Hello,

We build feeding equipment for punch presses and sell it through press dealers. Their customers, small blanking shops, still push full sheets through a C-frame press by hand. We want a two-axis servo sheet feeding table that does it for them: 120 a year, at a middle price.

It takes steel sheets of 2500 x 1250 mm, up to 6 mm thick (147 kg), and brings the whole area under the punch at up to 333 mm/s. The usual job is 130 mm round blanks in 3 mm sheet, 138 mm apart; that step must take under 1 s and repeat within 0.2 mm. Every row must be blanked, also the one at the held edge, without turning the sheet. One operator loads it and pushes it into register by hand.

The 450 kN press and its die are bought. The die's top is 910 mm above the floor, and its edges lead a sheet up over 8 mm. The ram's axis is 280 mm behind the frame's front, the throat is 245 mm deep, and the stripper is 360 wide and 170 deep. The die chops off the skeleton. The frame's front has four M16 threads, 390 apart across and 76 upright, centred 220 above the floor. The two machines must stay in register.

Keep the feeder within 6 m of width and 3 m in front of the press, everything moving included, and under 2 t for the dealers' forklifts. Expect oil, steel slivers and two shifts for four years (16,000 h) with 3 mm sheet. Our control cabinet stands apart and gives 380 V and air at 6 bar. A stop must halt both axes and the press, and the sheet must stay held if the air supply fails. IEC 60204-1 and ISO 13854 apply.

We have a general machine and fabrication works with a 3 m laser, a portal mill and a paint line, and regular suppliers for castings, forgings, pressings, mouldings, heat treatment, motion parts and pneumatics.

Regards

## Design

**1. What the loads are**

The sheet weighs 147 kg. I estimate the table with its second drive at 530 kg and the clamp beam at 155 kg, so the long axis (X) moves 832 kg and the axis toward the press (Y) 302 kg. For tipping I take a fresh 6 mm sheet fed up to its first row: its front edge is 68 mm past the punch's axis, and its centre lies 526 mm beyond the rear X rail.

**2. Carry the sheet sideways, slide it only forward**

- A fixed table with a clamp carriage moving both ways would have less to move. But the sheet shifts 2500 mm sideways, so it would need about 5 m of supporting surface, and the sheet would rub in both directions.
- I let a table 2450 mm wide travel with the sheet along a bed and push the sheet forward across it. The price is 530 kg more on X, which the step time allows.
- With side stop, sheet, overrun and 23 mm of buffer travel at each end the machine sweeps 5191 mm. From the Y motor to the press front it takes 2454 mm.

**3. A screw that doesn't whip**

- X needs 2500 mm of stroke. A 60 mm pinion on a 7.7 N m servo gives only 257 N, so a rack needs a reducer, with its backlash. A preloaded ball screw needs none.
- The X screw has 2809 mm between its shoulder and far bearing. With a root of about 34 mm it may turn at up to 15.1 × 10⁷ × 34 / 2809² = 650 rpm, which is 80 % of the speed at which it whips. A lead of 20 would need 1000 rpm at 333 mm/s; a lead of 40 needs 500. So X gets a 40 x 40 screw and Y a 32 x 32.
- X thrust is 2π × 7.7 × 0.9 / 0.04 = 1090 N rated and 3110 N at the 22 N m peak. Y has 1360 and 3890 N.
- With screw and rotor counted in, X speeds up at 1.1 m/s² rated. A 138 mm step takes 0.138/0.333 + 0.333/1.1 = 0.72 s.
- The disc coupling carries 25 N m. A matched angular contact pair takes the thrust at the motor end; the far bearing floats, so that the screw can grow.

**4. Guides and frame for an overhanging table**

- Two size 30 profile rails lie 950 mm apart on the bed. The rear one carries about 3.7 kN of table, 2.2 kN of sheet and 0.6 kN of beam: 6.5 kN. Its blocks stand 175 mm left and 275 mm right of the table's middle, so the left one takes 61 %, or 4.0 kN, against a rating of 38.7 kN.
- The rear saddle bar would twist under the overhang and tilt its blocks. Two ribs, 25 x 65 and 10 x 150, are welded along it.
- Two girders of 100 x 50 x 4 tube carry the table's rear edge. The sheet puts about 650 N on each, 675 mm out from the saddle, and bends them by about 0.7 mm there. The die's 8 mm lead-in takes that up.
- The bed is welded, with 10 mm side plates and six 8 mm ribs. A cast bed would need a 3.5 m pattern for 120 a year, and thicker walls against the 2 t limit.
- A level 6 mm web with slotted flanges bolts the bed to the press's M16 threads. It takes the X thrust in its own plane, and the slots allow for different heights.

**5. Blanking the held edge**

- With the last row under the punch, a fixed jaw would stand 32 mm under the punch and 52 mm under the stripper. Fixed clamps would therefore waste a strip or force the operator to turn the sheet.
- The press's front stands 48 mm behind the table. At 60 mm the held edge would stop 52 mm short of the punch's axis, and a punch of 80 mm, about the largest that 450 kN drives through 6 mm sheet, would leave a strip of 12 mm.
- So each of the four clamps can let go and draw back 112 mm, which leaves 60 mm to the stripper. With 100 mm, Y's overrun would run them 10 mm into the 130 mm die. With 112 mm they clear it by 2 mm until the buffers touch, but these give up to 9 mm without power, so the clamps' stroke must grow by over 7 mm. Clamps are 515 mm apart and 86 mm wide, so the 360 mm stripper never meets two at once. But a clamp that comes forward again behind the punch finds only the skeleton to grip, and with 138 mm steps the outer two find a hole.
- A 40 mm cylinder holds each clamp out with 754 N. At Y's peak of about 10 m/s² the sheet pushes back with 147 × 10 / 4 = 370 N, which leaves room for the clamp's own inertia.

**6. Jaws that hold and follow the sheet**

- A 50 mm cylinder on the upper jaw's tail gives 1178 N. Levers of 223 and 100.5 mm make that 2.6 kN at the jaw.
- Four clamps with two faces each and friction of 0.15 hold 3.1 kN, against 1.5 kN at Y's peak.
- The jaws open about 9 mm, enough for 6 mm sheet. The upper jaw is crowned, so that it bites inside the edge at any thickness.
- The arm hangs on a 2 mm leaf spring and can rise 13 mm at the jaw as the sheet lifts. A pin hinge would add play. A rest screw sets the jaw level with the die.

**7. A surface one person can load**

- Five strips leave four slots of 125 mm for the clamps. Nylon brushes and 35 ball units carry the sheet at 910 mm.
- The front 610 mm, which a gripped sheet never reaches, has plain laminate board.
- Stop pins at the clamps and one pin at the side register the sheet.

**8. Stopping with and without power**

- Limit switches trip 4 mm past the X stroke. Rated torque stops the table in 0.333² / (2 × 1.1) = 50 mm. That and the 4 mm leave 6 mm of the 60 mm overrun, or 18 ms for the controls to react, so X must brake at peak torque, which takes 17 mm.
- Without torque, a pair of urethane buffers takes the 55 J.
- Double-solenoid valves stay as they are when power goes, and a check valve before each of the eight keeps shut jaws shut and clamps in place when the supply fails. With check valves for the jaws alone, the clamps could slide back up to 112 mm with the sheet.
- 25 mm stays free under the open lever's tail, as ISO 13854 asks for fingers.

**9. Lines**

Drag chains of radius 100 and 63 carry power, signals and air to table and beam. The X motor's cables run over the bed's end and back underneath. The feeder's electric lines end at eleven differently keyed sockets behind the bed.

**Making**

- Bed, table and beam: S235 plate cut by laser and tube sawn to length, welded and stress relieved. Only then are the seats for rails, blocks and bearings milled, so pads and bars carry 3 to 5.5 mm of stock. The bed's sides are halves joined at the middle leg, to fit the 3 m laser.
- Each axis has one master rail against a milled shoulder; the blocks line up the second rail.
- Nut housings and tail supports: C45, milled and bored. Caps and spacers: turned.
- Clamp arms and levers: S355, cut by laser or sawn, then drilled or reamed. Jaws: 42CrMo4 with hardened faces.
- Bought: servos, screws, guides, bearings, couplings, cylinders, valves, switches, chains, brushes and ball units.

**Assembly and service**

1. Level the bed on six M24 screws; fit the X rails, motor seat and screw; line up and dowel.
2. Lower the table frame onto its blocks and tie it to the nut.
3. Fit the Y rails, seat, screw and beam.
4. Fit strips, boards, brushes and balls.
5. Fit the clamps and level their jaws; then valves, tubes and cables.
6. Match the die's height and bolt the tie to the press.

One grease nipple per axis feeds four blocks and the nut, and is reached through the third slot.

**Check against the brief**

- Sheet area and 333 mm/s: met with punches of 80 mm and more. X and Y strokes are 2500 and 1250 mm, and the held edge stops 40 mm short of the punch's axis, so a punch under 80 mm leaves a strip there. Whether smaller ones are wanted must be asked of the buyer; they need more Y and clamp stroke. In 6 mm sheet the press's 450 kN drives a punch of about 80 mm; its last row, 3 mm inside the edge, needs the edge 80/2 + 3 = 43 mm short of the axis.
- Step under 1 s: to be tested; 0.72 s by calculation with the heaviest sheet, before settling.
- Repeat within 0.2 mm: to be tested.
- Every row: met in reach; how well the inner two clamps hold the last row's skeleton is to be tested.
- Loading by one person: to be tested with 6 mm sheet. A hoist must lift the sheets onto the balls, as even one of 3 mm weighs 147 / 2 = 74 kg, too much for one person's arms; the buyer hasn't said yet whether the shops have a hoist. With the table at its left end it can lower them left of the ram, to be pushed right against the side pin.
- Space: met without fence and light curtain, 5191 x 2454 mm, or 5414 mm wide while a sheet is lowered left of the press's platen; whether they fit into the 586 mm of width and 546 mm in front that are left is open until the stopping time is known. Mass: met, 1.4 to 1.6 t estimated against 2 t.
- 16,000 h: not shown; estimated above 20,000 h for the X blocks with 3 mm sheet. Screws, bearings, other guides, chains and valves must be worked out from their makers' ratings before release; to be tested.
- Stop: to be tested with the cabinet, whose safety relay has to do it. Sheet held on loss of supply: met by calculation, as the air shut in holds each clamp out with 754 N against 370 N, and the jaws hold 3.1 kN against 1.5 kN; the grip, and how long it lasts as air leaks away, is to be tested. A tube that bursts between a valve and its cylinder still frees that one clamp. The air shut in behind all eight check valves must be vented before service: with the supply off and hands clear of the clamps, the fitter presses each valve's manual override one way and back. Whether that empties both sides of the cylinders is to be tested.
- ISO 13854: met only under the lever's tail. The jaws' mouth and the table's travel past the press, 48 mm away, still need guarding. A fence with a light curtain on the loading side must keep axes, jaws and press still while anyone is within reach; its distance has to be worked out from the stopping time, and it costs floor space. IEC 60204-1: to be assessed on the finished machine with its cabinet.
- Register with the press: to be tested; the tie's slotted flanges hold their height by the bolts' grip alone.
- Middle price at 120 a year: not costed; parts and machine hours must be added up, and the buyer asked for his limit.

Weak spots that stay open: the X load's inertia is about 25 times the rotor's by estimate, so the axis must be tuned softly; if it settles in more than 0.28 s, it needs a motor with a heavier rotor. The X screw runs at 77 % of the speed that it may turn at. The rails lie open to slivers and rely on the blocks' wipers, and the screws lie bare too; both need covers before release.

The model that follows doesn't have the fence, the light curtain, the covers and the longer clamp stroke yet. They must be in it before we release it for building. The hoist only has to stand ready before the first sheet is loaded.

design.py (build123d, millimetres) builds the pieces and their assembly, and ends with product, the parts list, where each made piece names the folder of its shop programs. Its other words: bodies: what moves as one, the first standing still; joins: how the copies of a body hold; joints: a tree, each at 0 in the pose drawn; after: joints that move first; stops: copies that meet at the end of a range; loops: pins that close a linkage; couples: gears, screws, belts and cables; followers: pushed along until they touch; springs: their two ends; cables: drawn only; order: each copy with the way it comes from, and how far; show: about six seconds of the product at work; stands: false if it is held, hung or bolted down; mounted: what a wall, door or bench holds; along: threaded on before the wire is fixed; flexes: a piece that bends as the hinge; carries: the load of its use; yearly: how many are made in a year; spec: the ratings, loads, sizes and flows of such a product; drives: what moves each axis; tools: tool points with their payload; unit: two parts of one bought reducer or screw; tolerances: datums, sizes and fits that matter, by piece. Part 1 of 5:

FILE: design.py
"""Two-axis servo sheet feeding table with four retracting air clamps, tied to its C-frame press."""

import math
from functools import cache
from types import SimpleNamespace as Sizes

from build123d import *
from build123d.topology import SkipClean


UP, DOWN, LEFT, RIGHT, FRONT, BACK = (0, 0, 1), (0, 0, -1), (-1, 0, 0), (1, 0, 0), (0, -1, 0), (0, 1, 0)
BOTH = (-1, 1)
LEAD_IN = 0.8  # chamfer at bores and shaft ends
GRIND, WELD_STOCK = 0.5, 3  # stock on ground faces, and the least on a weldment's seats
# Bed, table and beam are welded and stress relieved; then their seats for rails, blocks and screw bearings are cut on a portal mill.
# An axis's master rail lies against a shoulder. The blocks lie against shoulders or dowels, and line up the second rail.
DATUM_H = 4  # the master rail's shoulder

# Standard parts
PITCH = {3: 0.5, 4: 0.7, 5: 0.8, 6: 1, 8: 1.25, 10: 1.5, 12: 1.75, 16: 2, 24: 3}  # ISO 261
CLEAR = {3: 3.4, 4: 4.5, 5: 5.5, 6: 6.6, 8: 9, 10: 11, 16: 18}  # ISO 273
HEAD = {3: 5.5, 4: 7, 5: 8.5, 6: 10, 8: 13, 10: 16}  # ISO 4762
SUNK_HEAD = 13.4  # ISO 10642 M6
RIVET_NUT = Sizes(d=6, hole=9, head=9.9, neck=7.2, thread=6.5)
TIGHT = 0.02  # a dowel's hole is reamed so much under size
DOWEL = Sizes(d=8, long=30, inset=18, deep=13)  # ISO 8735; seats and housings are lined up first, then reamed and pinned
G18, G14 = Sizes(d=9.73, pitch=0.907), Sizes(d=13.16, pitch=1.337)  # ISO 228 G1/8 and G1/4
GUIDE_30 = Sizes(w=28, h=26, waist=20.5, pitch=80, screw=8, sink=12, high=42, gap=6, wide=90, body=58, flange=16, long=97, steel=70, holes=(52, 72), thread=10)  # ISO 12090 size 30
GUIDE_15 = Sizes(w=15, h=15, waist=11, pitch=60, screw=4, sink=5.3, high=24, gap=4.3, wide=47, body=32, flange=9, long=61, steel=39, holes=(30, 38), thread=5)  # ISO 12090 size 15
SERVO = Sizes(side=130, flange=12, pilot=110, spigot=5, circle=145, body=155, cap=52, cap_d=88, shaft=22, reach=55, rotor=70, key=6, sockets=((65, -98), (46, -181)), socket=28)
PLUG = Sizes(d=34, out=42, tail=48, lean=dict(X=40, Y=90))
COUPLING = Sizes(d=56, bore=20, start=32, long=48, hub=20, screw=19)
BUFFER_STUD = Sizes(d=8, long=12)
GREASER = Sizes(long=64, wide=20, high=50, holes=52, ports=5, pitch=8, stub=6, nipple=42, turn=26)
PUSHER = Sizes(bore=40, stroke=112, side=54, long=217, cap=33, holes=38, sink=7, collar=35, nose=20, rod=16, stand=30, thread=12, pitch=1.25, stud=24)  # ISO 15552
REED = Sizes(long=25, w=5, h=4, rib=9, lead=3)  # lies in the retract barrel's slot, and tells that the clamp is back
JOINT = Sizes(d=28, long=38, neck=10, flats=17, stud=20)  # floating joint on the rod
GRIPPER = Sizes(bore=50, stroke=25, side=65.5, long=70, cap=16, holes=46.5, rod=16, stand=8, port=8.2, sink=7, out=20)  # ISO 21287; 5 of the stroke is left, so that the jaws squeeze
VALVE = Sizes(long=60, wide=27, high=18, coil=44, plug=16, outlets=9.5, exhausts=18, holes=((-9, -6), (9, -6)))
VALVE_PORTS = [(-VALVE.outlets, 1), (VALVE.outlets, 1), (0, -1), (-VALVE.exhausts, -1), (VALVE.exhausts, -1)]  # A, B, P, R, S: place and side
FITTING = Sizes(d=14, stud=6, high=21, axis=16, reach=22, tube=8)
CHECK_L = 16
AIR_PORT = (55, -35, 26)
CLIP = Sizes(w=12, t=1.5, reach=35, x=(-30, 320, 670))
SWITCH = Sizes(long=28, thick=25, bottom=36, top=92, head=104, roller=12, high=119, holes=((-9, 44), (9, 82)))
SENSOR = Sizes(d=12, pitch=1, long=35, gap=2)
HUB_BODY = dict(wide=30, high=18, pitch=12, plug=10)
HUB, VALVE_HUB = Sizes(**HUB_BODY, long=130, holes=116, ports=8), Sizes(**HUB_BODY, long=178, holes=164, ports=12)  # distributors on table and beam
SOCKET = Sizes(thread=20, pitch=1.5, d=27, out=22, back=14, shell=38, code=30)
EARTH_LUG = Sizes(d=12, t=1, long=22, barrel=6)
BALL = Sizes(d=30, body=45, hole=45.5, flange=55, deep=23)

# Bed
BED_L, BED_W, WALL = 3500, 1000, 10
SHOULDER_Z, END_Z, BELLY_Z, LEG_Z = 620, 445, 162, 62
LEG = Sizes(w=180, h=40, wall=6, long=250)
LEG_X = 1485
UNDERCUT = 23  # slope under the bed's ends, degrees
APRON_X = LEG_X + LEG.w / 2
KNEE_Z = END_Z - (BED_L / 2 - APRON_X) * math.tan(math.radians(UNDERCUT))
APRON = Sizes(t=6, r=10, slope=180)
INNER_L, INNER_W = BED_L - 2 * WALL, BED_W - 2 * WALL
SHOULDER = Sizes(w=240, h=60, wall=6, long=INNER_L)
TROUGH_W = INNER_W - 2 * SHOULDER.w
RIB_TOP = SHOULDER_Z - SHOULDER.h
DECK_Z = RIB_TOP + WALL
RIB = Sizes(t=8, count=6, pitch=500, window=(340, 240), r=60, apart=440)
LUG = Sizes(w=LEG.w, h=25, long=150, screw=35)
FOOT_Y = 555
FLOOR_PLATE = Sizes(w=140, long=210, t=15, behind=50, anchor=110, seat=22, pilot=10)
LEVELLER = Sizes(d=24, long=170, tip=6)  # its cone centres in the floor plate without play
X_PAD = Sizes(w=50, h=30, long=BED_L, seat=24.5)
X_RAIL_Y = (BED_W - X_PAD.w) / 2
X_RAIL_Z = SHOULDER_Z + X_PAD.seat
DECK_PAD = Sizes(w=224, t=8, rim=10)  # under the motor seat and the tail support, with their switches
DECK_PAD_T = 4.5  # as milled
DECK_PAD_Z = DECK_Z + DECK_PAD_T
X_RAIL = Sizes(long=3200, mid=120)
SHORT_RAIL = Sizes(long=268, mid=-1616, shift=16)  # a short length butted to the rear rail; the blocks never reach it
SETTING_PITCH = 320  # spare holes in the pad's outer face
RATING_PLATE = Sizes(w=126, h=96, x=-1651, z=522)
MAKER_PLATE = Sizes(w=510, h=220, x=0, z=426)
LABEL_T = 1
PANEL = Sizes(w=160, h=360, t=6, x=-470, z=230, pitch=45, first=35, air=(100, 310), holes=34, earth=(135, 340), notch=(70, 55))
TIE = Sizes(w=470, t=6, z=220, flange=130, end=15, bolts=(390, 76), slot=26)  # a level web takes the X drive's thrust to the press; upright slots match the heights
WASHER = Sizes(d=30.7, hole=17, t=3.4)
TIE_PAD = Sizes(w=60, h=TIE.flange, t=20)

# Table: x from its own middle
TABLE_X = 230
STRIPS, STRIP_W, SLOT_W = 5, 390, 125
STRIP_PITCH = STRIP_W + SLOT_W
TABLE_W = STRIPS * STRIP_PITCH - SLOT_W
STRIP_X = [(k - (STRIPS - 1) / 2) * STRIP_PITCH for k in range(STRIPS)]
CLAMP_X = [x + STRIP_PITCH / 2 for x in STRIP_X[:-1]]
FRONT_Y, REAR_Y = -820, 1230
X_BLOCK_X, GIRDER_X = (-175, 275), STRIP_PITCH
FASCIA = Sizes(t=8, h=168, corner=215)
FRAME = dict(w=40, h=120, wall=4, r=6)
SIDE_TUBE = Sizes(**FRAME, long=REAR_Y - FRONT_Y - FASCIA.t)
FRONT_TUBE = Sizes(**FRAME, long=TABLE_W - 2 * SIDE_TUBE.w)
REAR_TUBE = Sizes(**FRAME, long=TABLE_W)
INSIDE_FRONT, INSIDE_REAR = FRONT_Y + FASCIA.t + FRONT_TUBE.w, REAR_Y - REAR_TUBE.w
FLAT_TUBE = dict(w=100, h=50, wall=4, r=6)
GIRDER = Sizes(**FLAT_TUBE, long=INSIDE_REAR - INSIDE_FRONT)
OUTRIGGER = Sizes(**FLAT_TUBE, long=FRONT_TUBE.long / 2 - GIRDER_X - GIRDER.w / 2)
SADDLE = Sizes(w=120, h=40, long=2 * GIRDER_X + GIRDER.w, seat=5.5)
INNER_RIB = Sizes(w=25, h=65, long=SADDLE.long, way=8)  # two ribs keep the rear saddle, which carries the overhang, from tilting its blocks
OUTER_RIB = Sizes(w=10, h=150, long=SADDLE.long, below=10)
BRIDGE = Sizes(w=100, h=25, long=2 * X_RAIL_Y - SADDLE.w, seat=3)
TAIL_BAR = Sizes(w=60, h=20, long=SADDLE.long)
Y_RAIL = Sizes(long=1640, mid=285)
Y_PAD = Sizes(w=50, h=15, long=Y_RAIL.long, seat=9.5)
SADDLE_Z = X_RAIL_Z + GUIDE_30.high
GIRDER_Z = SADDLE_Z + SADDLE.h - SADDLE.seat
BRIDGE_Z = GIRDER_Z - BRIDGE.h + BRIDGE.seat
INNER_RIB.z, OUTER_RIB.z = GIRDER_Z - BRIDGE.h - INNER_RIB.h, GIRDER_Z - OUTER_RIB.below - OUTER_RIB.h
Y_RAIL_Z = GIRDER_Z + GIRDER.h + Y_PAD.seat
FRAME_Z = 726
STRIP_Z = FRAME_Z + SIDE_TUBE.h
SQUARE_TUBE = dict(w=40, h=40, wall=2.5, r=4)
STRIP_SIDE = Sizes(**SQUARE_TUBE, long=REAR_Y - FRONT_Y)
STRIP_END = Sizes(**SQUARE_TUBE, long=STRIP_W)
STRIP_SCREW_X = 120
BOARD_Z = STRIP_Z + STRIP_SIDE.h
BOARD = Sizes(t=10, r=2, long=610, screws=(-235, 235))
BRUSH = Sizes(long=STRIP_SIDE.long - BOARD.long, screws=(-660, 0, 630), tuft=7, high=14, pitch=30)
BOARD_Y, BRUSH_Y, MIDDLE_Y = FRONT_Y + BOARD.long / 2, REAR_Y - BRUSH.long / 2, (FRONT_Y + REAR_Y) / 2
BOARD_SCREW_X = (STRIP_W - STRIP_SIDE.w) / 2
BALL_SPOTS = [(95 if k % 2 else -95, -640 + 215 * k) for k in range(7)]
SHEET_Z = BOARD_Z + BOARD.t + BRUSH.high
SHEET_W = 2500
SIDE_STOP = Sizes(w=40, h=40, long=50, y=900, pin=12, pin_l=80)  # the sheet's third register point
STRIKE = Sizes(w=140, h=87, t=20, y=-498)  # the Y buffers' front stop
SEAT_PAD = Sizes(w=300, h=140, t=15, circle=96)  # the Y seat is bored on its own, and screwed to it from inside
SEAT_PAD_T = 11.5  # as milled
GUSSET = Sizes(out=70, long=120, t=15)
SHELF = Sizes(left=-400, right=-85, front=-585, back=720, step=-255, end=990, t=5)
SENSOR_TAB = Sizes(long=50, w=30, t=5, x=-430, z=756)
DOG = Sizes(long=260, flat=226, high=13, toe=3, t=15, screws=60, sink=7)

# Screw drives: z along the screw from the motor's flange, y up
# The limit switches trip 4 past the stroke, and the overrun is more than rated torque needs to stop the feed: 50 in X, 17 in Y.
# Without torque a pair of buffers takes it, 55 J in 12 mm (X) and 22 J in 9 mm (Y); steel meets only after 23 and 16.
SEAT = Sizes(w=150, h=130, plate=15, cheek=15, room=82, block=40)
BLOCK_Z = SEAT.plate + SEAT.room
SEAT_L = BLOCK_Z + SEAT.block
NIP = 0.4  # the thrust pair stands proud of its seat, so that the cap always clamps it
BEARING_Z = BLOCK_Z - NIP
PACKER_T = 4  # ground to suit, to bring the nut into line with its screw
SEAT_BASE = Sizes(w=214, t=10, holes=(186, 90))
CAP_T, SPACER_L, LOCK_NUT_T, TAIL_T = 8, 4, 9, 50
SCREW_END, THREAD_START = 57, 81
HOUSING_HOLES_Z, TAIL_HOLES_Z = (15, 40), (12, 38)
X = Sizes(name="X", stroke=2500, overrun=60, mid=-160, start=-1439, z=DECK_PAD_Z + SEAT_BASE.t + SEAT.h / 2, d=40, lead=40, ball=6,
          journal=30, outer=62, wide=16, race=9.5, land=41, lip=54, cap=90, cap_circle=76, lock=45, groove=28.6, clip=1.5,  # bearings 7206 and 6206, DIN 471
          nut=73, nut_l=88, flange=114, flange_t=17, flats=84, circle=93, bolt=10,
          housing=190, housing_l=75, under=44, hold=75, crown=45, tail_hold=75, grease=1,
          buffer=Sizes(d=40, high=50, near=55, far=75, up=24))
Y = Sizes(name="Y", stroke=1250, overrun=25, mid=245, start=FRONT_Y - SEAT_PAD_T - SEAT_L, z=760, d=32, lead=32, ball=5,
          journal=25, outer=52, wide=15, race=8, land=34, lip=45, cap=80, cap_circle=66, lock=38, groove=23.9, clip=1.2,  # bearings 7205 and 6205, DIN 471
          nut=58, nut_l=71, flange=92, flange_t=15, flats=68, circle=74, bolt=8,
          housing=140, housing_l=60, under=36, hold=36, crown=46, tail_hold=58, grease=-1,
          buffer=Sizes(d=30, high=40, near=54, far=54, up=30))
BEAM_Z = Y_RAIL_Z + GUIDE_30.high
X.wall, X.stop, X.over, X.foot = SEAT_L, SEAT_L, BRIDGE_Z - PACKER_T - X.z, X.z - DECK_PAD_Z
Y.wall, Y.stop, Y.over, Y.foot = INSIDE_FRONT - Y.start, STRIKE.y - Y.start, BEAM_Z - PACKER_T - Y.z, Y.z - GIRDER_Z + WELD_STOCK
for axis in (X, Y):
    axis.ends = [axis.mid + s * axis.stroke / 2 for s in BOTH]
    axis.range = [end + s * axis.overrun for end, s in zip(axis.ends, BOTH)]
    axis.shoulder = BEARING_Z + 2 * axis.wide
    axis.housing_z = axis.stop + axis.buffer.high - axis.range[0]
    axis.nut_z = axis.housing_z + axis.housing_l
    axis.tail_z = axis.nut_z + axis.range[1] + axis.buffer.high
    axis.float_z = axis.tail_z + 6
    axis.elbow = (axis.grease * (axis.flange / 2 - 5), 0, axis.flange_t + 5)
BRIDGE_X = X.start + X.housing_z + X.housing_l / 2 - TABLE_X
TAIL_BAR_Y = Y.start + Y.tail_z + TAIL_T / 2
SCREW_WAY = 40  # hole for the Y screw in the table's front
SWITCH_Y, SWITCH_LEAD, HOME_BACK = -120, 120, 45
SWITCH_X = [TABLE_X + BRIDGE_X + v for v in (X.ends[0] - SWITCH_LEAD, X.ends[1] + SWITCH_LEAD, X.ends[1] + SWITCH_LEAD - HOME_BACK)]
SWITCH_ANGLE = Sizes(w=40, h=90, wall=8, long=30, slots=(17, 31), slot=17.5)  # the slots set the trip point

# Clamp beam: a plate with a finger for each clamp, on closed tubes that keep it from twisting
BEAM = Sizes(t=17, front=-120, back=40, end=825, wing=200, wing_w=140, finger=255, finger_w=60, r=10, blocks=(-70, 150))
BOX = Sizes(y=-30, cap=6, lip=5, inner=84, outer=800, gap=110)
BOX_TUBE = dict(w=120, h=40, wall=4, r=6)
BEAM_TUBE = Sizes(**BOX_TUBE, long=GIRDER_X - BOX.gap / 2 - BOX.cap - BOX.inner)
END_TUBE = Sizes(**BOX_TUBE, long=BOX.outer - GIRDER_X - BOX.gap / 2 - BOX.cap)
BEAM_TUBE_X = BOX.inner + BEAM_TUBE.long / 2
BOX_FRONT, BOX_BACK = (BOX.y + s * BEAM_TUBE.w / 2 for s in BOTH)
BOX_ENDS = (BOX_BACK + BOX.lip, BEAM.wing - BOX.lip)  # of a cap and of a wing's rib
FINGER_TUBE = Sizes(w=40, h=BEAM_TUBE.h, wall=4, r=6, long=BEAM.finger - BOX.lip - BOX_BACK)
PLATE_Z = BEAM_Z - WELD_STOCK
BOX_Z, BEAM_TOP = PLATE_Z - BEAM_TUBE.h, PLATE_Z + BEAM.t
GREASER_X = dict(X=257, Y=302)  # under the third slot, where a grease gun reaches

# Clamps: x from the clamp's middle. The arm floats upward on a leaf spring, and rests on a screw that sets the jaw level with the die.
SLIDE_Z = BEAM_TOP
SLIDE_RAIL = Sizes(long=340, mid=83, blocks=(62, 220))
BASE = Sizes(w=60, h=16, long=214)
BASE_T, BASE_Z, BASE_MID = BASE.h - 2 * GRIND, SLIDE_Z + GUIDE_15.high, sum(SLIDE_RAIL.blocks) / 2
BASE_TOP = BASE_Z + BASE_T
PUSHER_Y, PUSHER_Z = -115, 920
POST = Sizes(w=60, t=20, shoulder=952, neck=26, top=990, screws=18)
REED_BACK = (PUSHER.long + PUSHER.stroke) / 2  # from the cylinder's front to the drawn-back piston's magnet
JOINT_Y = PUSHER_Y + PUSHER.stand + PUSHER.stroke + 8
PUSH_BLOCK = Sizes(w=60, h=60, long=45, back=JOINT.stud, y=JOINT_Y + JOINT.long)
LEAF = Sizes(w=60, t=2, free=16, held=20, z=BASE_TOP + 28, screws=9, pins=22, pin=6, clamp=6)
LEAF_PINS = (50, 20)  # lengths of the dowels in base and heel
FLOAT_Y = PUSH_BLOCK.y + PUSH_BLOCK.long + LEAF.free / 2
LEAF_ROWS = [FLOAT_Y + s * (LEAF.free + LEAF.held) / 2 for s in BOTH]
ARM = Sizes(w=70, h=20, long=123, y=560)
HEEL = Sizes(w=ARM.w, h=ARM.h, long=112, y=FLOAT_Y + LEAF.free / 2)
KEEPER = Sizes(d=10, long=30, head=16, high=7, thread=8, stud=13, y=200)  # ISO 7379; its head ends the float, 13 at the jaw
REST = Sizes(d=8, long=40, y=232)
JAW = Sizes(w=25, h=12, long=50, screws=14, teeth=6, pitch=3, deep=1.2, mouth=4)
CROWN = Sizes(r=120, y=4)  # the upper teeth lie on an arc, so that they bite 21 to 26 inside the edge of any sheet to 6 thick
ARM_TOP, TIP_Y = SHEET_Z - JAW.h, ARM.y + ARM.long
ARM_Z = ARM_TOP - ARM.h
PIVOT_Y, GRIPPER_Y = 570, 345
LEVER = Sizes(t=20, w=67, tail=35, nose=45, blend=25)
LEVER_Z = SHEET_Z + JAW.h
PIVOT_Z = LEVER_Z + LEVER.t / 2
CHEEK = Sizes(t=8, r=6, edge=((HEEL.y, 874), (200, 858), (420, 858), (640, 870), (640, 905), (590, 948), (550, 948), (525, 926), (270, 926), (240, 914), (HEEL.y, 914)))
ARM_WEB = Sizes(long=180, t=5, y=370, z=868)  # braces the cheeks against the X feed
TONGS_W = ARM.w + 2 * CHEEK.t
PIN = Sizes(d=10, play=0.04, head=16, head_t=3, r=0.6, groove=9.6, slot=1.1, clip=1, end=3, centre=(2.3, 2))  # DIN 471 10 x 1
BUSH = Sizes(d=12, long=11, flange=18, t=1, lead_in=(0.6, 0.22), joint=0.2)  # ISO 3547
EYE = Sizes(d=22, long=53, flats=13, flat=25, stud=14, thread=10, relief=3, root=7.7, slot=(15.6, 10.2), lead_in=0.5)
STOP_PIN_L = 40  # ISO 8734
CROSS_PIN_Y, CROSS_PIN_Z = GRIPPER_Y + 2, 872  # 25 stays free under the open lever's tail, ISO 13854
EYE_Z = LEVER_Z + LEVER.t - GRIPPER.stand - GRIPPER.out
JAW_Y = TIP_Y - JAW.w / 2
STOP_PIN_Y = TIP_Y - JAW.w - 14  # the stroke brings the sheet's edge 25 under the punch; a retracted jaw clears the die right up to the buffers
VALVE_BAR = Sizes(w=40, h=20, wall=3, r=4, long=1850)
BAR_Y, BAR_TOP = PUSHER_Y + POST.t / 2, POST.top + VALVE_BAR.h
VALVE_X = [x + way * step for x, way in zip(CLAMP_X, (1, 1, 1, -1)) for step in (25, 180)]  # grip, then retract, for each clamp
VALVE_HUB_X = 110

# Drag chains: they follow through the overrun until the buffers are flat
X_CHAIN = Sizes(w=76, h=34, r=100, link=70, wall=6, across=590, end=-30, runs=X.stroke / 2 + 240)
Y_CHAIN = Sizes(w=36, h=20, r=63, link=38, wall=4, across=-105, end=-55, runs=Y.stroke / 2 + 130, lift=2)  # it slides on its side, bent to 8 cable diameters
HANGER = Sizes(w=60, h=60, wall=5, r=8, long=95)
TRAY = Sizes(w=140, h=30, wall=5, long=1500, mid=750)
X_CHAIN.top, Y_CHAIN.z = GIRDER_Z - HANGER.h, GIRDER_Z + SHELF.t + Y_CHAIN.w / 2
X_CHAIN.fixed, Y_CHAIN.fixed = X.mid, Y.mid
CHAIN_EAR = Sizes(long=24, t=3)
CHAIN_LUG = Sizes(front=-28, back=40, t=6, shelf=Y_CHAIN.w / 2, beam=BOX_Z - Y_CHAIN.z - Y_CHAIN.lift)
LINE_CLAMP = Sizes(x=-17, t=16, holes=25, lane=5)
LANE = Sizes(sensors=-23, encoder=-12, power=0, air=12, valves=23)  # side by side in the X chain and on the shelf
RELIEF = Sizes(long=88, t=16, holes=74, tray_x=16, shelf_x=-320, shelf_y=(SHELF.back - 15, SHELF.front + 15))
TRAY_Z = X_CHAIN.top - X_CHAIN.h - 2 * X_CHAIN.r - TRAY.wall
SENSOR_Y = [BOX_FRONT + Y.ends[0], BOX_BACK + Y.ends[1], BOX_FRONT + Y.ends[0] + HOME_BACK]
SENSOR_HUB = (-383, 100)

# Press: x and y from the ram's axis
PRESS_AT = (TABLE_X + X.mid, 1558, 0)  # near enough for a punch of 80 to reach the held edge
PRESS = Sizes(w=600, top=2480, back=1220, crown=-125, chin=1912, neck=90, throat=245, lintel=1275, bed=700, front=-280, r=45, way=215, foot=440)
GIB = Sizes(y=40, z=(1290, 1830), x=262, bolts=(1320, 1485, 1615, 1790))
BOSS = Sizes(w=360, z=2115, t=40, bolts=(264, 284))
CAM_COVER = Sizes(w=600, h=215, x=200, t=50)
COVER_Y = PRESS.crown - BOSS.t - CAM_COVER.t
DIAL = Sizes(side=190, x=402, t=4)
OIL_GAUGE = (480, 1820)
RAM = Sizes(w=290, front=-185, back=200, bottom=1155, collar=(1450, 1505), top=1860, stroke=80)
PLATEN = Sizes(w=612, deep=430, t=67, slots=200)
DIE = Sizes(bolster=90, shoe=65, ring=180, blank=130, gap=0.2, land=10, relief=5, slope=(12, 8), w=420, plate=45, riser=20, tip=945)  # 353 kN in 3 mm steel, so thicker sheet takes a smaller die
DIE_TOP = RAM.bottom - PLATEN.t - DIE.riser
STRIPPER = Sizes(w=360, deep=170, t=20, z=DIE.tip - 2, travel=15, bolts=(300, 110), bolt=16, head=24, head_t=12, pad=50)  # it leads the punch; the pads, fitted 5 short, strip with 30 kN
STRIPPER_SEAT, DIE_PAD_L = DIE_TOP - DIE.plate + STRIPPER.head_t, DIE_TOP - DIE.plate - STRIPPER.z - STRIPPER.t
SCRAP = Sizes(w=180, front=100, back=235, rake=4, block=320, holder=985)  # each stroke chops off the last row's skeleton, so that a row of 133 more still fits the throat
CHUTE = Sizes(slope=30, high=220, blank=160, z=560, scrap=240)  # blanks slide out to the right and scrap to the rear
TIE.y = BED_W / 2 + TIE_PAD.t + TIE.end
TIE.long = PRESS_AT[1] + PRESS.front - TIE.y - TIE.end
PRESS_EARTH = (-280, PRESS.front, 300)
CABINET = Sizes(w=190, deep=500, h=1060, x=1060, y=780)
DESK_AT = (1480, 1990, 0)
DESK = Sizes(w=560, deep=180, z=775, h=90, hood=70)
CABLE_TIE = Sizes(x=-1794, y=-117, z=(478, 330), inside=(12, 38), t=1.5, w=8, lanes=(5, 15, -4, -16, -10))


# Holes, as the drill makes them
def plain(d, depth, spots, along=DOWN, **more):
    return [dict(at=at, along=along, d=d, depth=depth, **more) for at in spots]


def through(d, thick, spots, along=DOWN, **more):
    return plain(d, thick + 1 + round(0.3 * d), spots, along, **more)


def tapped(size, held, spots, along=DOWN, pitch=None):
    pitch = pitch or PITCH[size]
    return plain(round(size - pitch + 0.01, 1), held + 5 * pitch, spots, along, tap=size, tap_depth=held + 2 * pitch, pitch=pitch)


def reamed(d, thick, spots, along=DOWN, under=0, edge=0.5):
    return through(d - 0.2, thick + 2, spots, along, ream=round(d - under, 2), countersink=d + 2 * edge)


def for_rivet_nuts(wall, spots):
    return through(RIVET_NUT.hole, wall, spots, countersink=RIVET_NUT.head)


def counterbored(size, thick, spots, along=DOWN, room=2, sink=None):
    return through(CLEAR[size], thick, spots, along) + plain(HEAD[size] + room, sink or size + 1, spots, along, angle=180)


def row(count, pitch, mid=0):
    return [mid + (k - (count - 1) / 2) * pitch for k in range(count)]


def four(apart, z, x=0, y=0):
    return [(x + a * apart[0] / 2, y + b * apart[1] / 2, z) for a in BOTH for b in BOTH]


def round_about(circle, z, angles=(45, 135, 225, 315)):
    return [(circle / 2 * math.cos(math.radians(a)), circle / 2 * math.sin(math.radians(a)), z) for a in angles]


def rail_row(guide, long, mid=0):
    return row(int((long - 18) // guide.pitch) + 1, guide.pitch, mid)


def grease_port(g, out=0):
    return (g.long / 2 + g.high / 4 + out, 0, (g.h + g.high) / 2 - 1)


def nut_spots(a, z):
    return round_about(a.circle, z, (30, 150, 210, 330))


def chain_spots(chain, fixed=False):
    """The two screws of a chain's end, along and across its run."""
    return [(chain.end + fixed * chain.fixed + CHAIN_EAR.long / 2, chain.across + s * (chain.w / 2 - chain.wall - 2)) for s in BOTH]


def on_top(spots, z):
    return [(x, y, z) for x, y, *_ in spots]


def leaf_spots(apart, y, z):
    return [(s * apart, y, z) for s in BOTH]


def seat_pins(z):
    return round_about(SEAT_PAD.circle, z, (90, 270))


def housing_pins(a, y):
    return [(s * (a.hold - DOWEL.inset), y, HOUSING_HOLES_Z[1]) for s in BOTH]


def tail_spots(a, y):
    return [(s * a.tail_hold, y, z) for s in BOTH for z in TAIL_HOLES_Z]


def tail_pins(a, y):
    return [(s * (a.tail_hold - DOWEL.inset), y, TAIL_T / 2) for s in BOTH]


def deck_holes(bolts, pins, switches):
    return tapped(10, WALL, on_top(bolts, WALL)) + reamed(DOWEL.d, WALL, on_top(pins, WALL), under=TIGHT) + tapped(5, WALL, on_top(switches, WALL))


def deck_pad_holes(bolts, pins, switches):
    t = DECK_PAD_T
    return through(CLEAR[10], t, on_top(bolts, t)) + reamed(DOWEL.d, t, on_top(pins, t)) + through(CLEAR[5], t, on_top(switches, t))


def bearing_block_holes(a):
    fixing = through(CLEAR[8], SEAT.block, round_about(SEAT_PAD.circle, 0), UP) + reamed(DOWEL.d, SEAT.block, seat_pins(0), UP)
    return tapped(6, 12, round_about(a.cap_circle, 0), UP) + fixing * (a is Y)


def cap_holes(a):
    return through(CLEAR[6], CAP_T, round_about(a.cap_circle, CAP_T))


def buffer_spots(a, apart, z):
    return [(s * apart, a.buffer.up, z) for s in BOTH]


def housing_holes(a):
    return (tapped(a.bolt, 15, nut_spots(a, a.housing_l)) + reamed(DOWEL.d, DOWEL.deep, housing_pins(a, a.over), FRONT, TIGHT)
            + tapped(BUFFER_STUD.d, BUFFER_STUD.long, buffer_spots(a, a.buffer.near, 0), UP) + tapped(BUFFER_STUD.d, BUFFER_STUD.long, buffer_spots(a, a.buffer.far, a.housing_l))
            + tapped(10, 16, [(s * a.hold, a.over, z) for s in BOTH for z in HOUSING_HOLES_Z], FRONT))


def tail_holes(a):
    high, fit = a.foot + a.crown, DOWEL.long / 2 + 5
    return (through(CLEAR[10], high, tail_spots(a, -a.foot), BACK) + reamed(DOWEL.d, fit, tail_pins(a, -a.foot), BACK)
            + plain(CLEAR[10], high - fit, tail_pins(a, a.crown), FRONT))


def board_holes(board):
    return through(CLEAR[6], BOARD.t, [(s * BOARD_SCREW_X, y, BOARD.t) for s in BOTH for y in board.screws], countersink=SUNK_HEAD)


SEAT_SPOTS = four(SEAT_BASE.holes[::-1], WALL, X.start + SEAT_L / 2)
SEAT_PIN_SPOTS = [(X.start + SEAT_L / 2, y) for y in row(2, SEAT_BASE.holes[0])]
X_BLOCK_SPOTS = [(x, y) for at in X_BLOCK_X for x, y, _ in four(GUIDE_30.holes, 0, at)]
Y_BLOCK_SPOTS = [(x, y) for s in BOTH for at in BEAM.blocks for x, y, _ in four(GUIDE_30.holes[::-1], 0, s * GIRDER_X, at)]
Y_HOUSING_SPOTS = [(s * Y.hold, Y.start + Y.housing_z + z) for s in BOTH for z in HOUSING_HOLES_Z]
Y_BLOCK_PINS = [(s * (GIRDER_X - (GUIDE_30.wide + DOWEL.d) / 2), y) for s in BOTH for y in BEAM.blocks]
SLIDE_SPOTS = [(x, y) for at in SLIDE_RAIL.blocks for x, y, _ in four(GUIDE_15.holes[::-1], 0, 0, at)]
SOCKET_SPOTS = [(x, PANEL.first + k * PANEL.pitch) for k in range(3) for x in row(3, PANEL.pitch, PANEL.w / 2 + 5)]
SOCKET_SPOTS += [(SOCKET_SPOTS[k][0], PANEL.first + 3 * PANEL.pitch) for k in (2, 0)]
SOCKETS = ("X motor", "X encoder", "Left limit", "Right limit", "Home", "Y sensor", "Y encoder", "Y motor", "Valve", "Press", "Air")
SWITCH_SPOTS = [[(x, SWITCH_Y + SWITCH.thick / 2 + y) for y in SWITCH_ANGLE.slots] for x in SWITCH_X]
MOTOR_END = (SEAT_SPOTS, SEAT_PIN_SPOTS, SWITCH_SPOTS[0])
TAIL_END = (*[[(X.start + X.tail_z + z, y) for y, _, z in spots(X, 0)] for spots in (tail_spots, tail_pins)], SWITCH_SPOTS[1] + SWITCH_SPOTS[2])
DOG_SPOTS = [(x, SWITCH_Y) for x in row(2, DOG.screws)]
TIE_SPOTS = four(TIE.bolts, 0, 0, TIE.z)
DIE_PAD_SPOTS = four(STRIPPER.bolts, STRIPPER.z + STRIPPER.t)

# Milled seats, as the x, y and z limits of what is taken away; z runs from the raw face to the finished one
X_PAD_SEATS = [(X_PAD.long, X_PAD.w, (X_PAD.h, X_PAD.seat))]
Y_PAD_SEATS = [(Y_PAD.w, Y_PAD.long, (Y_PAD.h, Y_PAD.seat))]
X_MASTER_SEATS = [(X_PAD.long, X_PAD.w, (X_PAD.h, X_PAD.seat + DATUM_H)), (X_PAD.long, (-X_PAD.w / 2, GUIDE_30.w / 2), (X_PAD.h, X_PAD.seat))]
Y_MASTER_SEATS = [(Y_PAD.w, Y_PAD.long, (Y_PAD.h, Y_PAD.seat + DATUM_H)), ((-GUIDE_30.w / 2, Y_PAD.w / 2), Y_PAD.long, (Y_PAD.h, Y_PAD.seat))]
SADDLE_SEAT = (SADDLE.long, (-SADDLE.w / 2, GUIDE_30.wide / 2), (0, SADDLE.seat))
BRIDGE_SEAT = (BRIDGE.w, (SWITCH_Y - DOG.t, X.housing / 2 + 5), (0, BRIDGE.seat))
TAIL_BAR_SEAT = (Y.housing + 10, TAIL_BAR.w, (TAIL_BAR.h, TAIL_BAR.h - WELD_STOCK))
BEAM_SEATS = [(tuple(row(2, w, x)), (BEAM.front, end), (0, WELD_STOCK)) for x, w, end in ((0, Y.housing + 4, BEAM.back), *[(s * GIRDER_X, GUIDE_30.wide + 4, BEAM.wing) for s in BOTH])]

SIDE_PLATE_HOLES = tapped(8, WALL, [(1220, 250, WALL), (1245, 215, WALL)]) + through(6, WALL, [(1414, 103, WALL)])  # two spare, and the leg's vent
END_PLATE_HOLES = tapped(5, WALL, [(s * 190 + x, DECK_Z - 25 + z, WALL) for s in BOTH for x, z, _ in round_about(22, 0, (0, 90, 180, 270))])
X_PAD_HOLES = (tapped(8, 11, [(x, 0, X_PAD.seat) for x in row(43, GUIDE_30.pitch)])
               + tapped(8, 8, [(x, -X_PAD.w / 2, 11) for x in row(10, SETTING_PITCH)], BACK))
LUG_HOLES = tapped(LEVELLER.d, LUG.h, [(0, LUG.screw, LUG.h)])
FLOOR_PLATE_HOLES = through(FLOOR_PLATE.pilot, FLOOR_PLATE.t, [(0, 0, FLOOR_PLATE.t)], countersink=FLOOR_PLATE.seat)
PANEL_HOLES = (tapped(SOCKET.thread, PANEL.t, [(x, y, PANEL.t) for x, y in SOCKET_SPOTS], pitch=SOCKET.pitch)
               + tapped(6, PANEL.t, [(*PANEL.earth, PANEL.t)])
               + tapped(5, PANEL.t, [(x, PANEL.air[1], PANEL.t) for x in row(2, PANEL.holes, PANEL.air[0])]))
TIE_PAD_HOLES = tapped(16, TIE_PAD.t, [(0, y, TIE_PAD.t) for y in row(2, TIE.bolts[1])])
TRAY_HOLES = tapped(5, TRAY.wall, [(TABLE_X + x - TRAY.mid, y - (BED_W + TRAY.w) / 2, TRAY.wall) for x, y in chain_spots(X_CHAIN, True)]
                    + [(RELIEF.tray_x - TRAY.mid, y - (BED_W + TRAY.w) / 2, TRAY.wall) for y in row(2, RELIEF.holes, X_CHAIN.across)])
SWITCH_ANGLE_HOLES = tapped(4, SWITCH_ANGLE.wall, [(x, 0, z - DECK_PAD_T) for x, z in SWITCH.holes], BACK)
MOTOR_PLATE_HOLES = tapped(8, SEAT.plate, round_about(SERVO.circle, 0), UP)
SEAT_BASE_HOLES = (through(CLEAR[10], SEAT_BASE.t, four(SEAT_BASE.holes[::-1], 0), UP)
                   + reamed(DOWEL.d, SEAT_BASE.t, [(0, y, 0) for _, y in SEAT_PIN_SPOTS], UP))
SEAT_PAD_HOLES = tapped(8, SEAT_PAD_T, round_about(SEAT_PAD.circle, SEAT_PAD_T)) + reamed(DOWEL.d, SEAT_PAD_T, seat_pins(SEAT_PAD_T), under=TIGHT)
SADDLE_HOLES = (counterbored(10, SADDLE.h, on_top(X_BLOCK_SPOTS, SADDLE.h))
                + tapped(5, 6, [(x, SADDLE.w / 2, SADDLE.h / 2) for x in row(2, GREASER.holes, GREASER_X["X"])], FRONT))
GREASE_TURN = Vector(grease_port(GUIDE_30, GREASER.turn))
INNER_RIB_HOLES = through(INNER_RIB.way, INNER_RIB.w, [(x - s * GREASE_TURN.X, -INNER_RIB.w / 2, X_RAIL_Z + GREASE_TURN.Z - INNER_RIB.z)
                                                       for x, s in zip(X_BLOCK_X, BOTH)], BACK)  # for the rear blocks' grease lines
BRIDGE_HOLES = (counterbored(10, BRIDGE.h, [(z - X.housing_l / 2, s * X.hold, BRIDGE.h) for s in BOTH for z in HOUSING_HOLES_Z])
                + reamed(DOWEL.d, BRIDGE.h, [(z - X.housing_l / 2, y, BRIDGE.h) for y, _, z in housing_pins(X, 0)])
                + counterbored(5, BRIDGE.h, on_top(DOG_SPOTS, BRIDGE.h), sink=DOG.sink))
DOG_HOLES = tapped(5, 5, [(x, 0, DOG.t / 2) for x, _ in DOG_SPOTS], FRONT)
TAIL_BAR_HOLES = (tapped(10, TAIL_BAR.h, [(x, z - TAIL_T / 2, top) for x, top, z in tail_spots(Y, TAIL_BAR.h - WELD_STOCK)])
                  + reamed(DOWEL.d, TAIL_BAR.h, [(x, z - TAIL_T / 2, top) for x, top, z in tail_pins(Y, TAIL_BAR.h - WELD_STOCK)], under=TIGHT))
Y_PAD_HOLES = tapped(8, Y_PAD.seat, [(0, y, Y_PAD.seat) for y in rail_row(GUIDE_30, Y_RAIL.long)])
FRONT_TUBE_HOLES = (for_rivet_nuts(FRONT_TUBE.wall, [(x + s * STRIP_SCREW_X, -FASCIA.t, FRONT_TUBE.h) for x in STRIP_X for s in BOTH])
                    + through(SCREW_WAY, FRONT_TUBE.w, [(0, -FRONT_TUBE.w / 2, Y.z - FRAME_Z)], BACK, angle=180))
REAR_TUBE_HOLES = for_rivet_nuts(REAR_TUBE.wall, [(x + s * STRIP_SCREW_X, 0, REAR_TUBE.h) for x in STRIP_X for s in BOTH])
STRIP_SIDE_HOLES = for_rivet_nuts(STRIP_SIDE.wall, [(0, mid + y - MIDDLE_Y, STRIP_SIDE.h) for mid, board in ((BOARD_Y, BOARD), (BRUSH_Y, BRUSH)) for y in board.screws])
STRIP_END_HOLES = (through(HEAD[6] + 2, STRIP_END.wall, [(s * STRIP_SCREW_X, 0, STRIP_END.h) for s in BOTH])
                   + through(CLEAR[6], STRIP_END.wall, [(s * STRIP_SCREW_X, 0, 0) for s in BOTH], UP))
SIDE_STOP_HOLES = reamed(SIDE_STOP.pin, SIDE_STOP.h, [((SHEET_W + SIDE_STOP.pin - TABLE_W - SIDE_STOP.long) / 2, 0, SIDE_STOP.h)], under=TIGHT)
GIRDER_Y = (INSIDE_FRONT + INSIDE_REAR) / 2
GIRDER_HOLES = through(CLEAR[10], GIRDER.wall, [(0, y, GIRDER.h) for y in rail_row(GUIDE_30, Y_RAIL.long, Y_RAIL.mid - GIRDER_Y)])  # room for the tap and the rail screws
OUTRIGGER_HOLES = through(6, OUTRIGGER.wall, [(0, 0, 0)], UP)  # vents the shut tube in the furnace
HANGER_Y = X_RAIL_Y + OUTER_RIB.w + (SADDLE.w + HANGER.long) / 2
HANGER_X = X_CHAIN.end + CHAIN_EAR.long / 2
HANGER_HOLES = tapped(5, HANGER.wall, [(0, y - HANGER_Y, 0) for _, y in chain_spots(X_CHAIN)], UP)
SHELF_HOLES = (tapped(5, SHELF.t, [(x, y, SHELF.t) for x in row(2, RELIEF.holes, RELIEF.shelf_x) for y in RELIEF.shelf_y])
               + tapped(3, SHELF.t, [(SENSOR_HUB[0], y, SHELF.t) for y in row(2, HUB.holes, SENSOR_HUB[1])]))
SENSOR_TAB_HOLES = tapped(SENSOR.d, SENSOR_TAB.t, [(0, 0, SENSOR_TAB.t)], pitch=SENSOR.pitch)
CHAIN_END_SPOTS = [(x - Y_CHAIN.end, y - Y_CHAIN.across) for x, y in chain_spots(Y_CHAIN)]
LINE_CLAMP_SPOTS = [(LINE_CLAMP.x, y) for y in row(2, LINE_CLAMP.holes)]
CHAIN_LUG_HOLES = tapped(5, CHAIN_LUG.t, on_top(CHAIN_END_SPOTS + LINE_CLAMP_SPOTS, CHAIN_LUG.t))
POST_SPOTS = [(x + s * POST.screws, BAR_Y) for x in CLAMP_X for s in BOTH]
BEAM_HOLES = (through(CLEAR[10], BEAM.t, on_top(Y_BLOCK_SPOTS + Y_HOUSING_SPOTS, BEAM.t)) + through(CLEAR[8], BEAM.t, on_top(POST_SPOTS, BEAM.t))
              + reamed(DOWEL.d, BEAM.t, [(x, Y.start + Y.housing_z + z, BEAM.t) for x, _, z in housing_pins(Y, 0)])
              + reamed(DOWEL.d, BEAM.t, on_top(Y_BLOCK_PINS, BEAM.t), under=TIGHT)
              + tapped(4, 6.5, [(x, y, BEAM.t) for x in CLAMP_X for y in rail_row(GUIDE_15, SLIDE_RAIL.long, SLIDE_RAIL.mid)]))
BEAM_TUBE_HOLES = tapped(5, BEAM_TUBE.wall, [(x, -BEAM_TUBE.w / 2, BEAM_TUBE.h / 2) for x in row(2, GREASER.holes, GREASER_X["Y"] - BEAM_TUBE_X)], BACK)
ARM_MID, HEEL_MID, PUSH_BLOCK_MID = (bar.y + bar.long / 2 for bar in (ARM, HEEL, PUSH_BLOCK))
BASE_HOLES = (counterbored(5, BASE_T, [(x, y - BASE_MID, BASE_T) for x, y in SLIDE_SPOTS])
              + tapped(8, BASE_T, leaf_spots(LEAF.screws, LEAF_ROWS[0] - BASE_MID, BASE_T) + [(0, KEEPER.y - BASE_MID, BASE_T)])
              + reamed(LEAF.pin, BASE_T, leaf_spots(LEAF.pins, LEAF_ROWS[0] - BASE_MID, BASE_T), under=TIGHT))
POST_HOLES = (through(CLEAR[6], POST.t, four((PUSHER.holes, PUSHER.holes), POST.t)) + plain(PUSHER.collar + 0.5, POST.t + 1, [(0, 0, POST.t)], angle=180)
              + tapped(8, 14, [(s * POST.screws, SLIDE_Z - PUSHER_Z, POST.t / 2) for s in BOTH], BACK)
              + tapped(8, 14, [(0, POST.top - PUSHER_Z, POST.t / 2)], FRONT))
ARM_HOLES = (counterbored(6, ARM.h, [(s * JAW.screws, JAW_Y - ARM_MID, 0) for s in BOTH], UP)
             + reamed(DOWEL.d, ARM.h, [(0, STOP_PIN_Y - ARM_MID, ARM.h)], under=TIGHT))
HEEL_HOLES = (tapped(8, HEEL.h, leaf_spots(LEAF.screws, LEAF_ROWS[1] - HEEL_MID, HEEL.h) + [(0, REST.y - HEEL_MID, HEEL.h)])
              + reamed(LEAF.pin, HEEL.h, leaf_spots(LEAF.pins, LEAF_ROWS[1] - HEEL_MID, HEEL.h), under=TIGHT)
              + through(KEEPER.d + 2, HEEL.h, [(0, KEEPER.y - HEEL_MID, HEEL.h)]))
LEAF_HOLES = reamed(LEAF.pin, LEAF.t, [spot for y in LEAF_ROWS for spot in leaf_spots(LEAF.pins, y - FLOAT_Y, LEAF.t)], edge=0.1)  # the dowels keep the arm from slewing
TONGS_PINS = ((PIVOT_Y, PIVOT_Z), (CROSS_PIN_Y, CROSS_PIN_Z))
CHEEK_HOLES = reamed(PIN.d, CHEEK.t, on_top(TONGS_PINS, 0), UP)
PUSH_BLOCK_HOLES = (through(CLEAR[8], LEAF.z - BASE_TOP, leaf_spots(LEAF.screws, LEAF_ROWS[0] - PUSH_BLOCK_MID, LEAF.z - BASE_TOP))
                    + reamed(LEAF.pin, LEAF.z - BASE_TOP, leaf_spots(LEAF.pins, LEAF_ROWS[0] - PUSH_BLOCK_MID, LEAF.z - BASE_TOP))
                    + tapped(PUSHER.thread, PUSH_BLOCK.back, [(0, -PUSH_BLOCK.long / 2, PUSHER_Z - BASE_TOP)], BACK, PUSHER.pitch))
LEVER_HOLES = (tapped(6, LEVER.t, four((GRIPPER.holes, GRIPPER.holes), LEVER.t, 0, GRIPPER_Y - PIVOT_Y))
               + counterbored(6, LEVER.t, [(s * JAW.screws, JAW_Y - PIVOT_Y, LEVER.t) for s in BOTH])
               + plain(BUSH.d - 0.2, BUSH.long, [(-LEVER.w / 2, 0, LEVER.t / 2)], RIGHT, countersink=BUSH.d + 2 * BUSH.t)
               + reamed(BUSH.d, LEVER.w, [(LEVER.w / 2, 0, LEVER.t / 2)], LEFT, edge=BUSH.t))
JAW_HOLES = tapped(6, JAW.h, [(s * JAW.screws, 0, JAW.h) for s in BOTH])
JAW_GROOVES = row(JAW.teeth, JAW.pitch, -JAW.mouth / 2)
VALVE_BAR_HOLES = (through(HEAD[8] + 2, VALVE_BAR.wall, [(x, 0, VALVE_BAR.h) for x in CLAMP_X])
                   + through(CLEAR[8], VALVE_BAR.wall, [(x, 0, 0) for x in CLAMP_X], UP)
                   + tapped(4, VALVE_BAR.wall, [(x, 0, 0) for x in CLIP.x], UP)
                   + tapped(3, VALVE_BAR.wall, [(at + x, y, VALVE_BAR.h) for at in VALVE_X for x, y in VALVE.holes])
                   + tapped(3, VALVE_BAR.wall, [(x, 0, VALVE_BAR.h) for x in row(2, VALVE_HUB.holes, VALVE_HUB_X)]))


# Features that many pieces share
CUT = Mode.SUBTRACT
STANDING = (Align.CENTER, Align.MIN)


def facing(at, z=UP, x=None):
    return Plane(origin=at, x_dir=x or (BACK if abs(z[0]) == 1 else RIGHT), z_dir=z).location


def limits(*spans):
    """Low and high of each span; a single number is a width about the middle."""
    return [sorted(v) if isinstance(v, tuple) else (-v / 2, v / 2) for v in spans]


def block(xs, ys, zs, mode=Mode.ADD):
    spans = limits(xs, ys, zs)
    with Locations(tuple(low for low, _ in spans)):
        Box(*(high - low for low, high in spans), align=Align.MIN, mode=mode)


def rod(d, long, at=(0, 0, 0), along=UP, mode=Mode.ADD, tip=None):
    """A cylinder, or a cone that ends at the diameter tip."""
    with Locations(facing(at, along)):
        if tip is None:
            Cylinder(d / 2, long, align=(Align.CENTER, *STANDING), mode=mode)
        else:
            Cone(d / 2, tip / 2, long, align=(Align.CENTER, *STANDING), mode=mode)


def outline(*corners, mode=Mode.ADD):
    turning = sum(a[0] * b[1] - b[0] * a[1] for a, b in zip(corners, corners[1:] + corners[:1]))
    Polygon(*(corners if turning > 0 else corners[::-1]), align=None, mode=mode)


def symmetric(*half):
    outline(*half, *[(-x, y) for x, y in reversed(half)])


def hexagon(flats, z, high, mode=Mode.ADD):
    with BuildSketch(Plane.XY.offset(z)) as section:
        RegularPolygon(flats / 2, 6, major_radius=False)
    extrude(section.sketch, amount=high, mode=mode)


def slab(plane, w, h, r, thick, mode=Mode.ADD):
    with BuildSketch(plane) as section:
        RectangleRounded(w, h, r)
    extrude(section.sketch, amount=thick, mode=mode)


def turned(*corners, mode=Mode.ADD):
    """A body of revolution about z through corners (diameter, z)."""
    with BuildSketch(Plane.XZ) as section:
        outline(*[(d / 2, z) for d, z in corners])
    revolve(section.sketch, Axis.Z, mode=mode)


def seat(d, deep, z=0, way=1):
    """A bore along z with a lead-in at its mouth."""
    turned((0, z), (d + 2 * LEAD_IN, z), (d, z + way * LEAD_IN), (d, z + way * deep), (0, z + way * deep), mode=CUT)


def drill(holes):
    kinds = {}
    for hole in holes:
        kinds.setdefault(tuple((k, v) for k, v in hole.items() if k not in ("at", "along")), []).append(facing(hole["at"], hole["along"]))
    for kind, places in kinds.items():
        hole = dict(kind)
        d = hole.get("ream", hole["d"])
        with Locations(*places):
            rod(d, hole["depth"], mode=CUT)
            if "angle" not in hole:
                rod(d, 0.3 * d, (0, 0, hole["depth"]), mode=CUT, tip=0)
            if "tap" in hole:
                rod(hole["tap"], hole["tap_depth"], mode=CUT)
            if "countersink" in hole:
                rod(hole["countersink"], hole["countersink"] / 2, mode=CUT, tip=0)


def stock(size, along="X", ground=0, kind=None):
    """A length of bar, tube, channel or angle that lies on z = 0, about its middle."""
    with BuildSketch(Plane.YZ if along == "X" else Plane.XZ) as section:
        if kind == "angle":
            outline((0, 0), (size.w, 0), (size.w, size.wall), (size.wall, size.wall), (size.wall, size.h), (0, size.h))
        elif kind == "channel":
            symmetric((size.w / 2, 0), (size.w / 2, size.h), (size.w / 2 - size.wall, size.h), (size.w / 2 - size.wall, size.wall))
        elif hasattr(size, "wall"):
            with Locations((0, size.h / 2)):
                RectangleRounded(size.w, size.h, size.r)
                RectangleRounded(size.w - 2 * size.wall, size.h - 2 * size.wall, size.r - size.wall, mode=CUT)
        else:
            Rectangle(size.w, size.h - ground, align=STANDING)
    extrude(section.sketch, amount=size.long / 2, both=True)


def mitre(size, ends=BOTH, along="X", outer=1):
    """45 degree cuts that leave the side `outer` at full length."""
    for end in ends:
        at, normal = (end * (size.long - size.w) / 2, 0), (-end, outer)
        step = 1 if along == "X" else -1
        split(bisect_by=Plane(origin=(*at[::step], 0), z_dir=(*normal[::step], 0)))


# Bed
@cache
def make_side_plate():  # half a side, butt welded at the middle leg, as the laser's table is 3000 long
    with BuildPart() as piece:
        with BuildSketch():
            outline((0, LEG_Z), (LEG.w / 2, LEG_Z), (LEG.w / 2, BELLY_Z), (APRON_X - LEG.w, BELLY_Z), (APRON_X - LEG.w, LEG_Z), (APRON_X, LEG_Z),
                    (APRON_X, KNEE_Z), (BED_L / 2, END_Z), (BED_L / 2, SHOULDER_Z), (0, SHOULDER_Z))
        extrude(amount=WALL)
        drill(SIDE_PLATE_HOLES)
    return piece.part


@cache
def make_end_plate():
    with BuildPart() as piece:
        with BuildSketch():
            symmetric((INNER_W / 2, END_Z), (INNER_W / 2, SHOULDER_Z), (TROUGH_W / 2, SHOULDER_Z), (TROUGH_W / 2, DECK_Z))
        extrude(amount=WALL)
        drill(END_PLATE_HOLES)
    return piece.part


@cache
def make_apron():
    bend, t, knee = math.radians(90 - UNDERCUT), APRON.t, KNEE_Z - BELLY_Z
    inner, outer = (knee, t), (knee + t * math.tan(bend / 2), 0)
    end = (knee + APRON.slope * math.cos(bend), t + APRON.slope * math.sin(bend))
    with BuildPart() as piece:
        with BuildSketch(Plane.YZ) as section:
            outline((0, 0), outer, (end[0] + t * math.sin(bend), end[1] - t * math.cos(bend)), end, inner, (0, t))
            fillet(section.vertices().sort_by_distance(inner)[0], APRON.r)
            fillet(section.vertices().sort_by_distance(outer)[0], APRON.r + t)
        extrude(amount=INNER_W / 2, both=True)
        for s in BOTH:  # notches for the legs
            block((s * INNER_W / 2, s * (INNER_W / 2 - LEG.h)), (0, LEG_Z + LEG.long - BELLY_Z), (0, t), CUT)
    return piece.part


@cache
def make_rib():
    with BuildPart() as piece:
        with BuildSketch():
            Rectangle(INNER_W, RIB_TOP - BELLY_Z)
            with GridLocations(RIB.apart, 0, 2, 1):
                RectangleRounded(*RIB.window, RIB.r, mode=CUT)
        extrude(amount=RIB.t)
    return piece.part


@cache
def make_left_deck():  # the trough's floor is two plates
    with BuildPart() as piece:
        block((-INNER_L / 2, 0), TROUGH_W, (0, WALL))
        drill(deck_holes(*MOTOR_END))
    return piece.part

@cache
def make_right_deck():
    with BuildPart() as piece:
        block((0, INNER_L / 2), TROUGH_W, (0, WALL))
        drill(deck_holes(*TAIL_END))
    return piece.part


def make_deck_pad(left, right, spots):
    with BuildPart() as piece:
        block((left - DECK_PAD.rim, right + DECK_PAD.rim), DECK_PAD.w, (0, DECK_PAD_T))
        fillet(piece.edges().filter_by(Axis.Z), 5)
        drill(deck_pad_holes(*spots))
    return piece.part


@cache
def make_x_seat_pad():
    return make_deck_pad(X.start, SWITCH_X[0] + SWITCH_ANGLE.long / 2, MOTOR_END)


@cache
def make_x_tail_pad():
    return make_deck_pad(SWITCH_X[2] - SWITCH_ANGLE.long / 2, X.start + X.tail_z + TAIL_T, TAIL_END)


@cache
def make_shoulder():
    with BuildPart() as piece:
        stock(SHOULDER, kind="channel")
    return piece.part


@cache
def make_x_rail_pad(master=False):
    with BuildPart() as piece:
        stock(X_PAD)
        for spans in X_MASTER_SEATS if master else X_PAD_SEATS:
            block(*spans, CUT)
        drill(X_PAD_HOLES)
    return piece.part


@cache
def make_leg():
    with BuildPart() as piece:
        stock(LEG, kind="channel")
    return piece.part


@cache
def make_foot_lug():
    with BuildPart() as piece:
        stock(LUG, "Y")
        drill(LUG_HOLES)
    return piece.part


@cache
def make_floor_plate():
    p = FLOOR_PLATE
    with BuildPart() as piece:
        with BuildSketch():
            with Locations((0, p.long / 2 - p.behind)):
                RectangleRounded(p.w, p.long, 4)
            with Locations((0, p.anchor)):  # for an M16 anchor
                Circle(CLEAR[16] / 2, mode=CUT)
        extrude(amount=p.t)
        drill(FLOOR_PLATE_HOLES)
    return piece.part


@cache
def make_rating_plate():
    with BuildPart() as piece:
        slab(Plane.XY, RATING_PLATE.w, RATING_PLATE.h, 5, LABEL_T)
    return piece.part


@cache
def make_maker_plate():
    with BuildPart() as piece:
        slab(Plane.XY, MAKER_PLATE.w, MAKER_PLATE.h, 5, LABEL_T)
    return piece.part


@cache
def make_connector_panel():
    with BuildPart() as piece:
        block((0, PANEL.w), (0, PANEL.h), (0, PANEL.t))
        fillet(piece.edges().filter_by(Axis.Z).group_by(Axis.X)[-1], 10)
        block((0, PANEL.notch[0]), (PANEL.h - PANEL.notch[1], PANEL.h), (0, PANEL.t), CUT)  # the outer saddle rib passes here
        drill(PANEL_HOLES)
    return piece.part


@cache
def make_chain_tray():
    with BuildPart() as piece:
        stock(TRAY, kind="channel")
        drill(TRAY_HOLES)
    return piece.part


@cache
def make_tie_pad():
    with BuildPart() as piece:
        slab(Plane.XY, TIE_PAD.w, TIE_PAD.h, 4, TIE_PAD.t)
        drill(TIE_PAD_HOLES)
    return piece.part


@cache
def make_press_tie():
    with BuildPart() as piece:
        block(TIE.w, TIE.long, (0, TIE.t))
        rod(20, TIE.t, (-PRESS_AT[0], FOOT_Y - TIE.y - TIE.long / 2, 0), mode=CUT)  # for the key of the levelling screw under it
    return piece.part


@cache
def make_tie_flange():
    with BuildPart() as piece:
        with BuildSketch():
            RectangleRounded(TIE.w, TIE.flange, 5)
            with GridLocations(*TIE.bolts, 2, 2):
                SlotOverall(TIE.slot, CLEAR[16], rotation=90, mode=CUT)
        extrude(amount=TIE.end)
    return piece.part


@cache
def make_switch_bracket():
    with BuildPart() as piece:
        stock(SWITCH_ANGLE, kind="angle")
        with BuildSketch():
            with Locations(*[(0, y) for y in SWITCH_ANGLE.slots]):
                SlotOverall(SWITCH_ANGLE.slot, CLEAR[5])
        extrude(amount=SWITCH_ANGLE.wall, mode=CUT)
        drill(SWITCH_ANGLE_HOLES)
    return piece.part
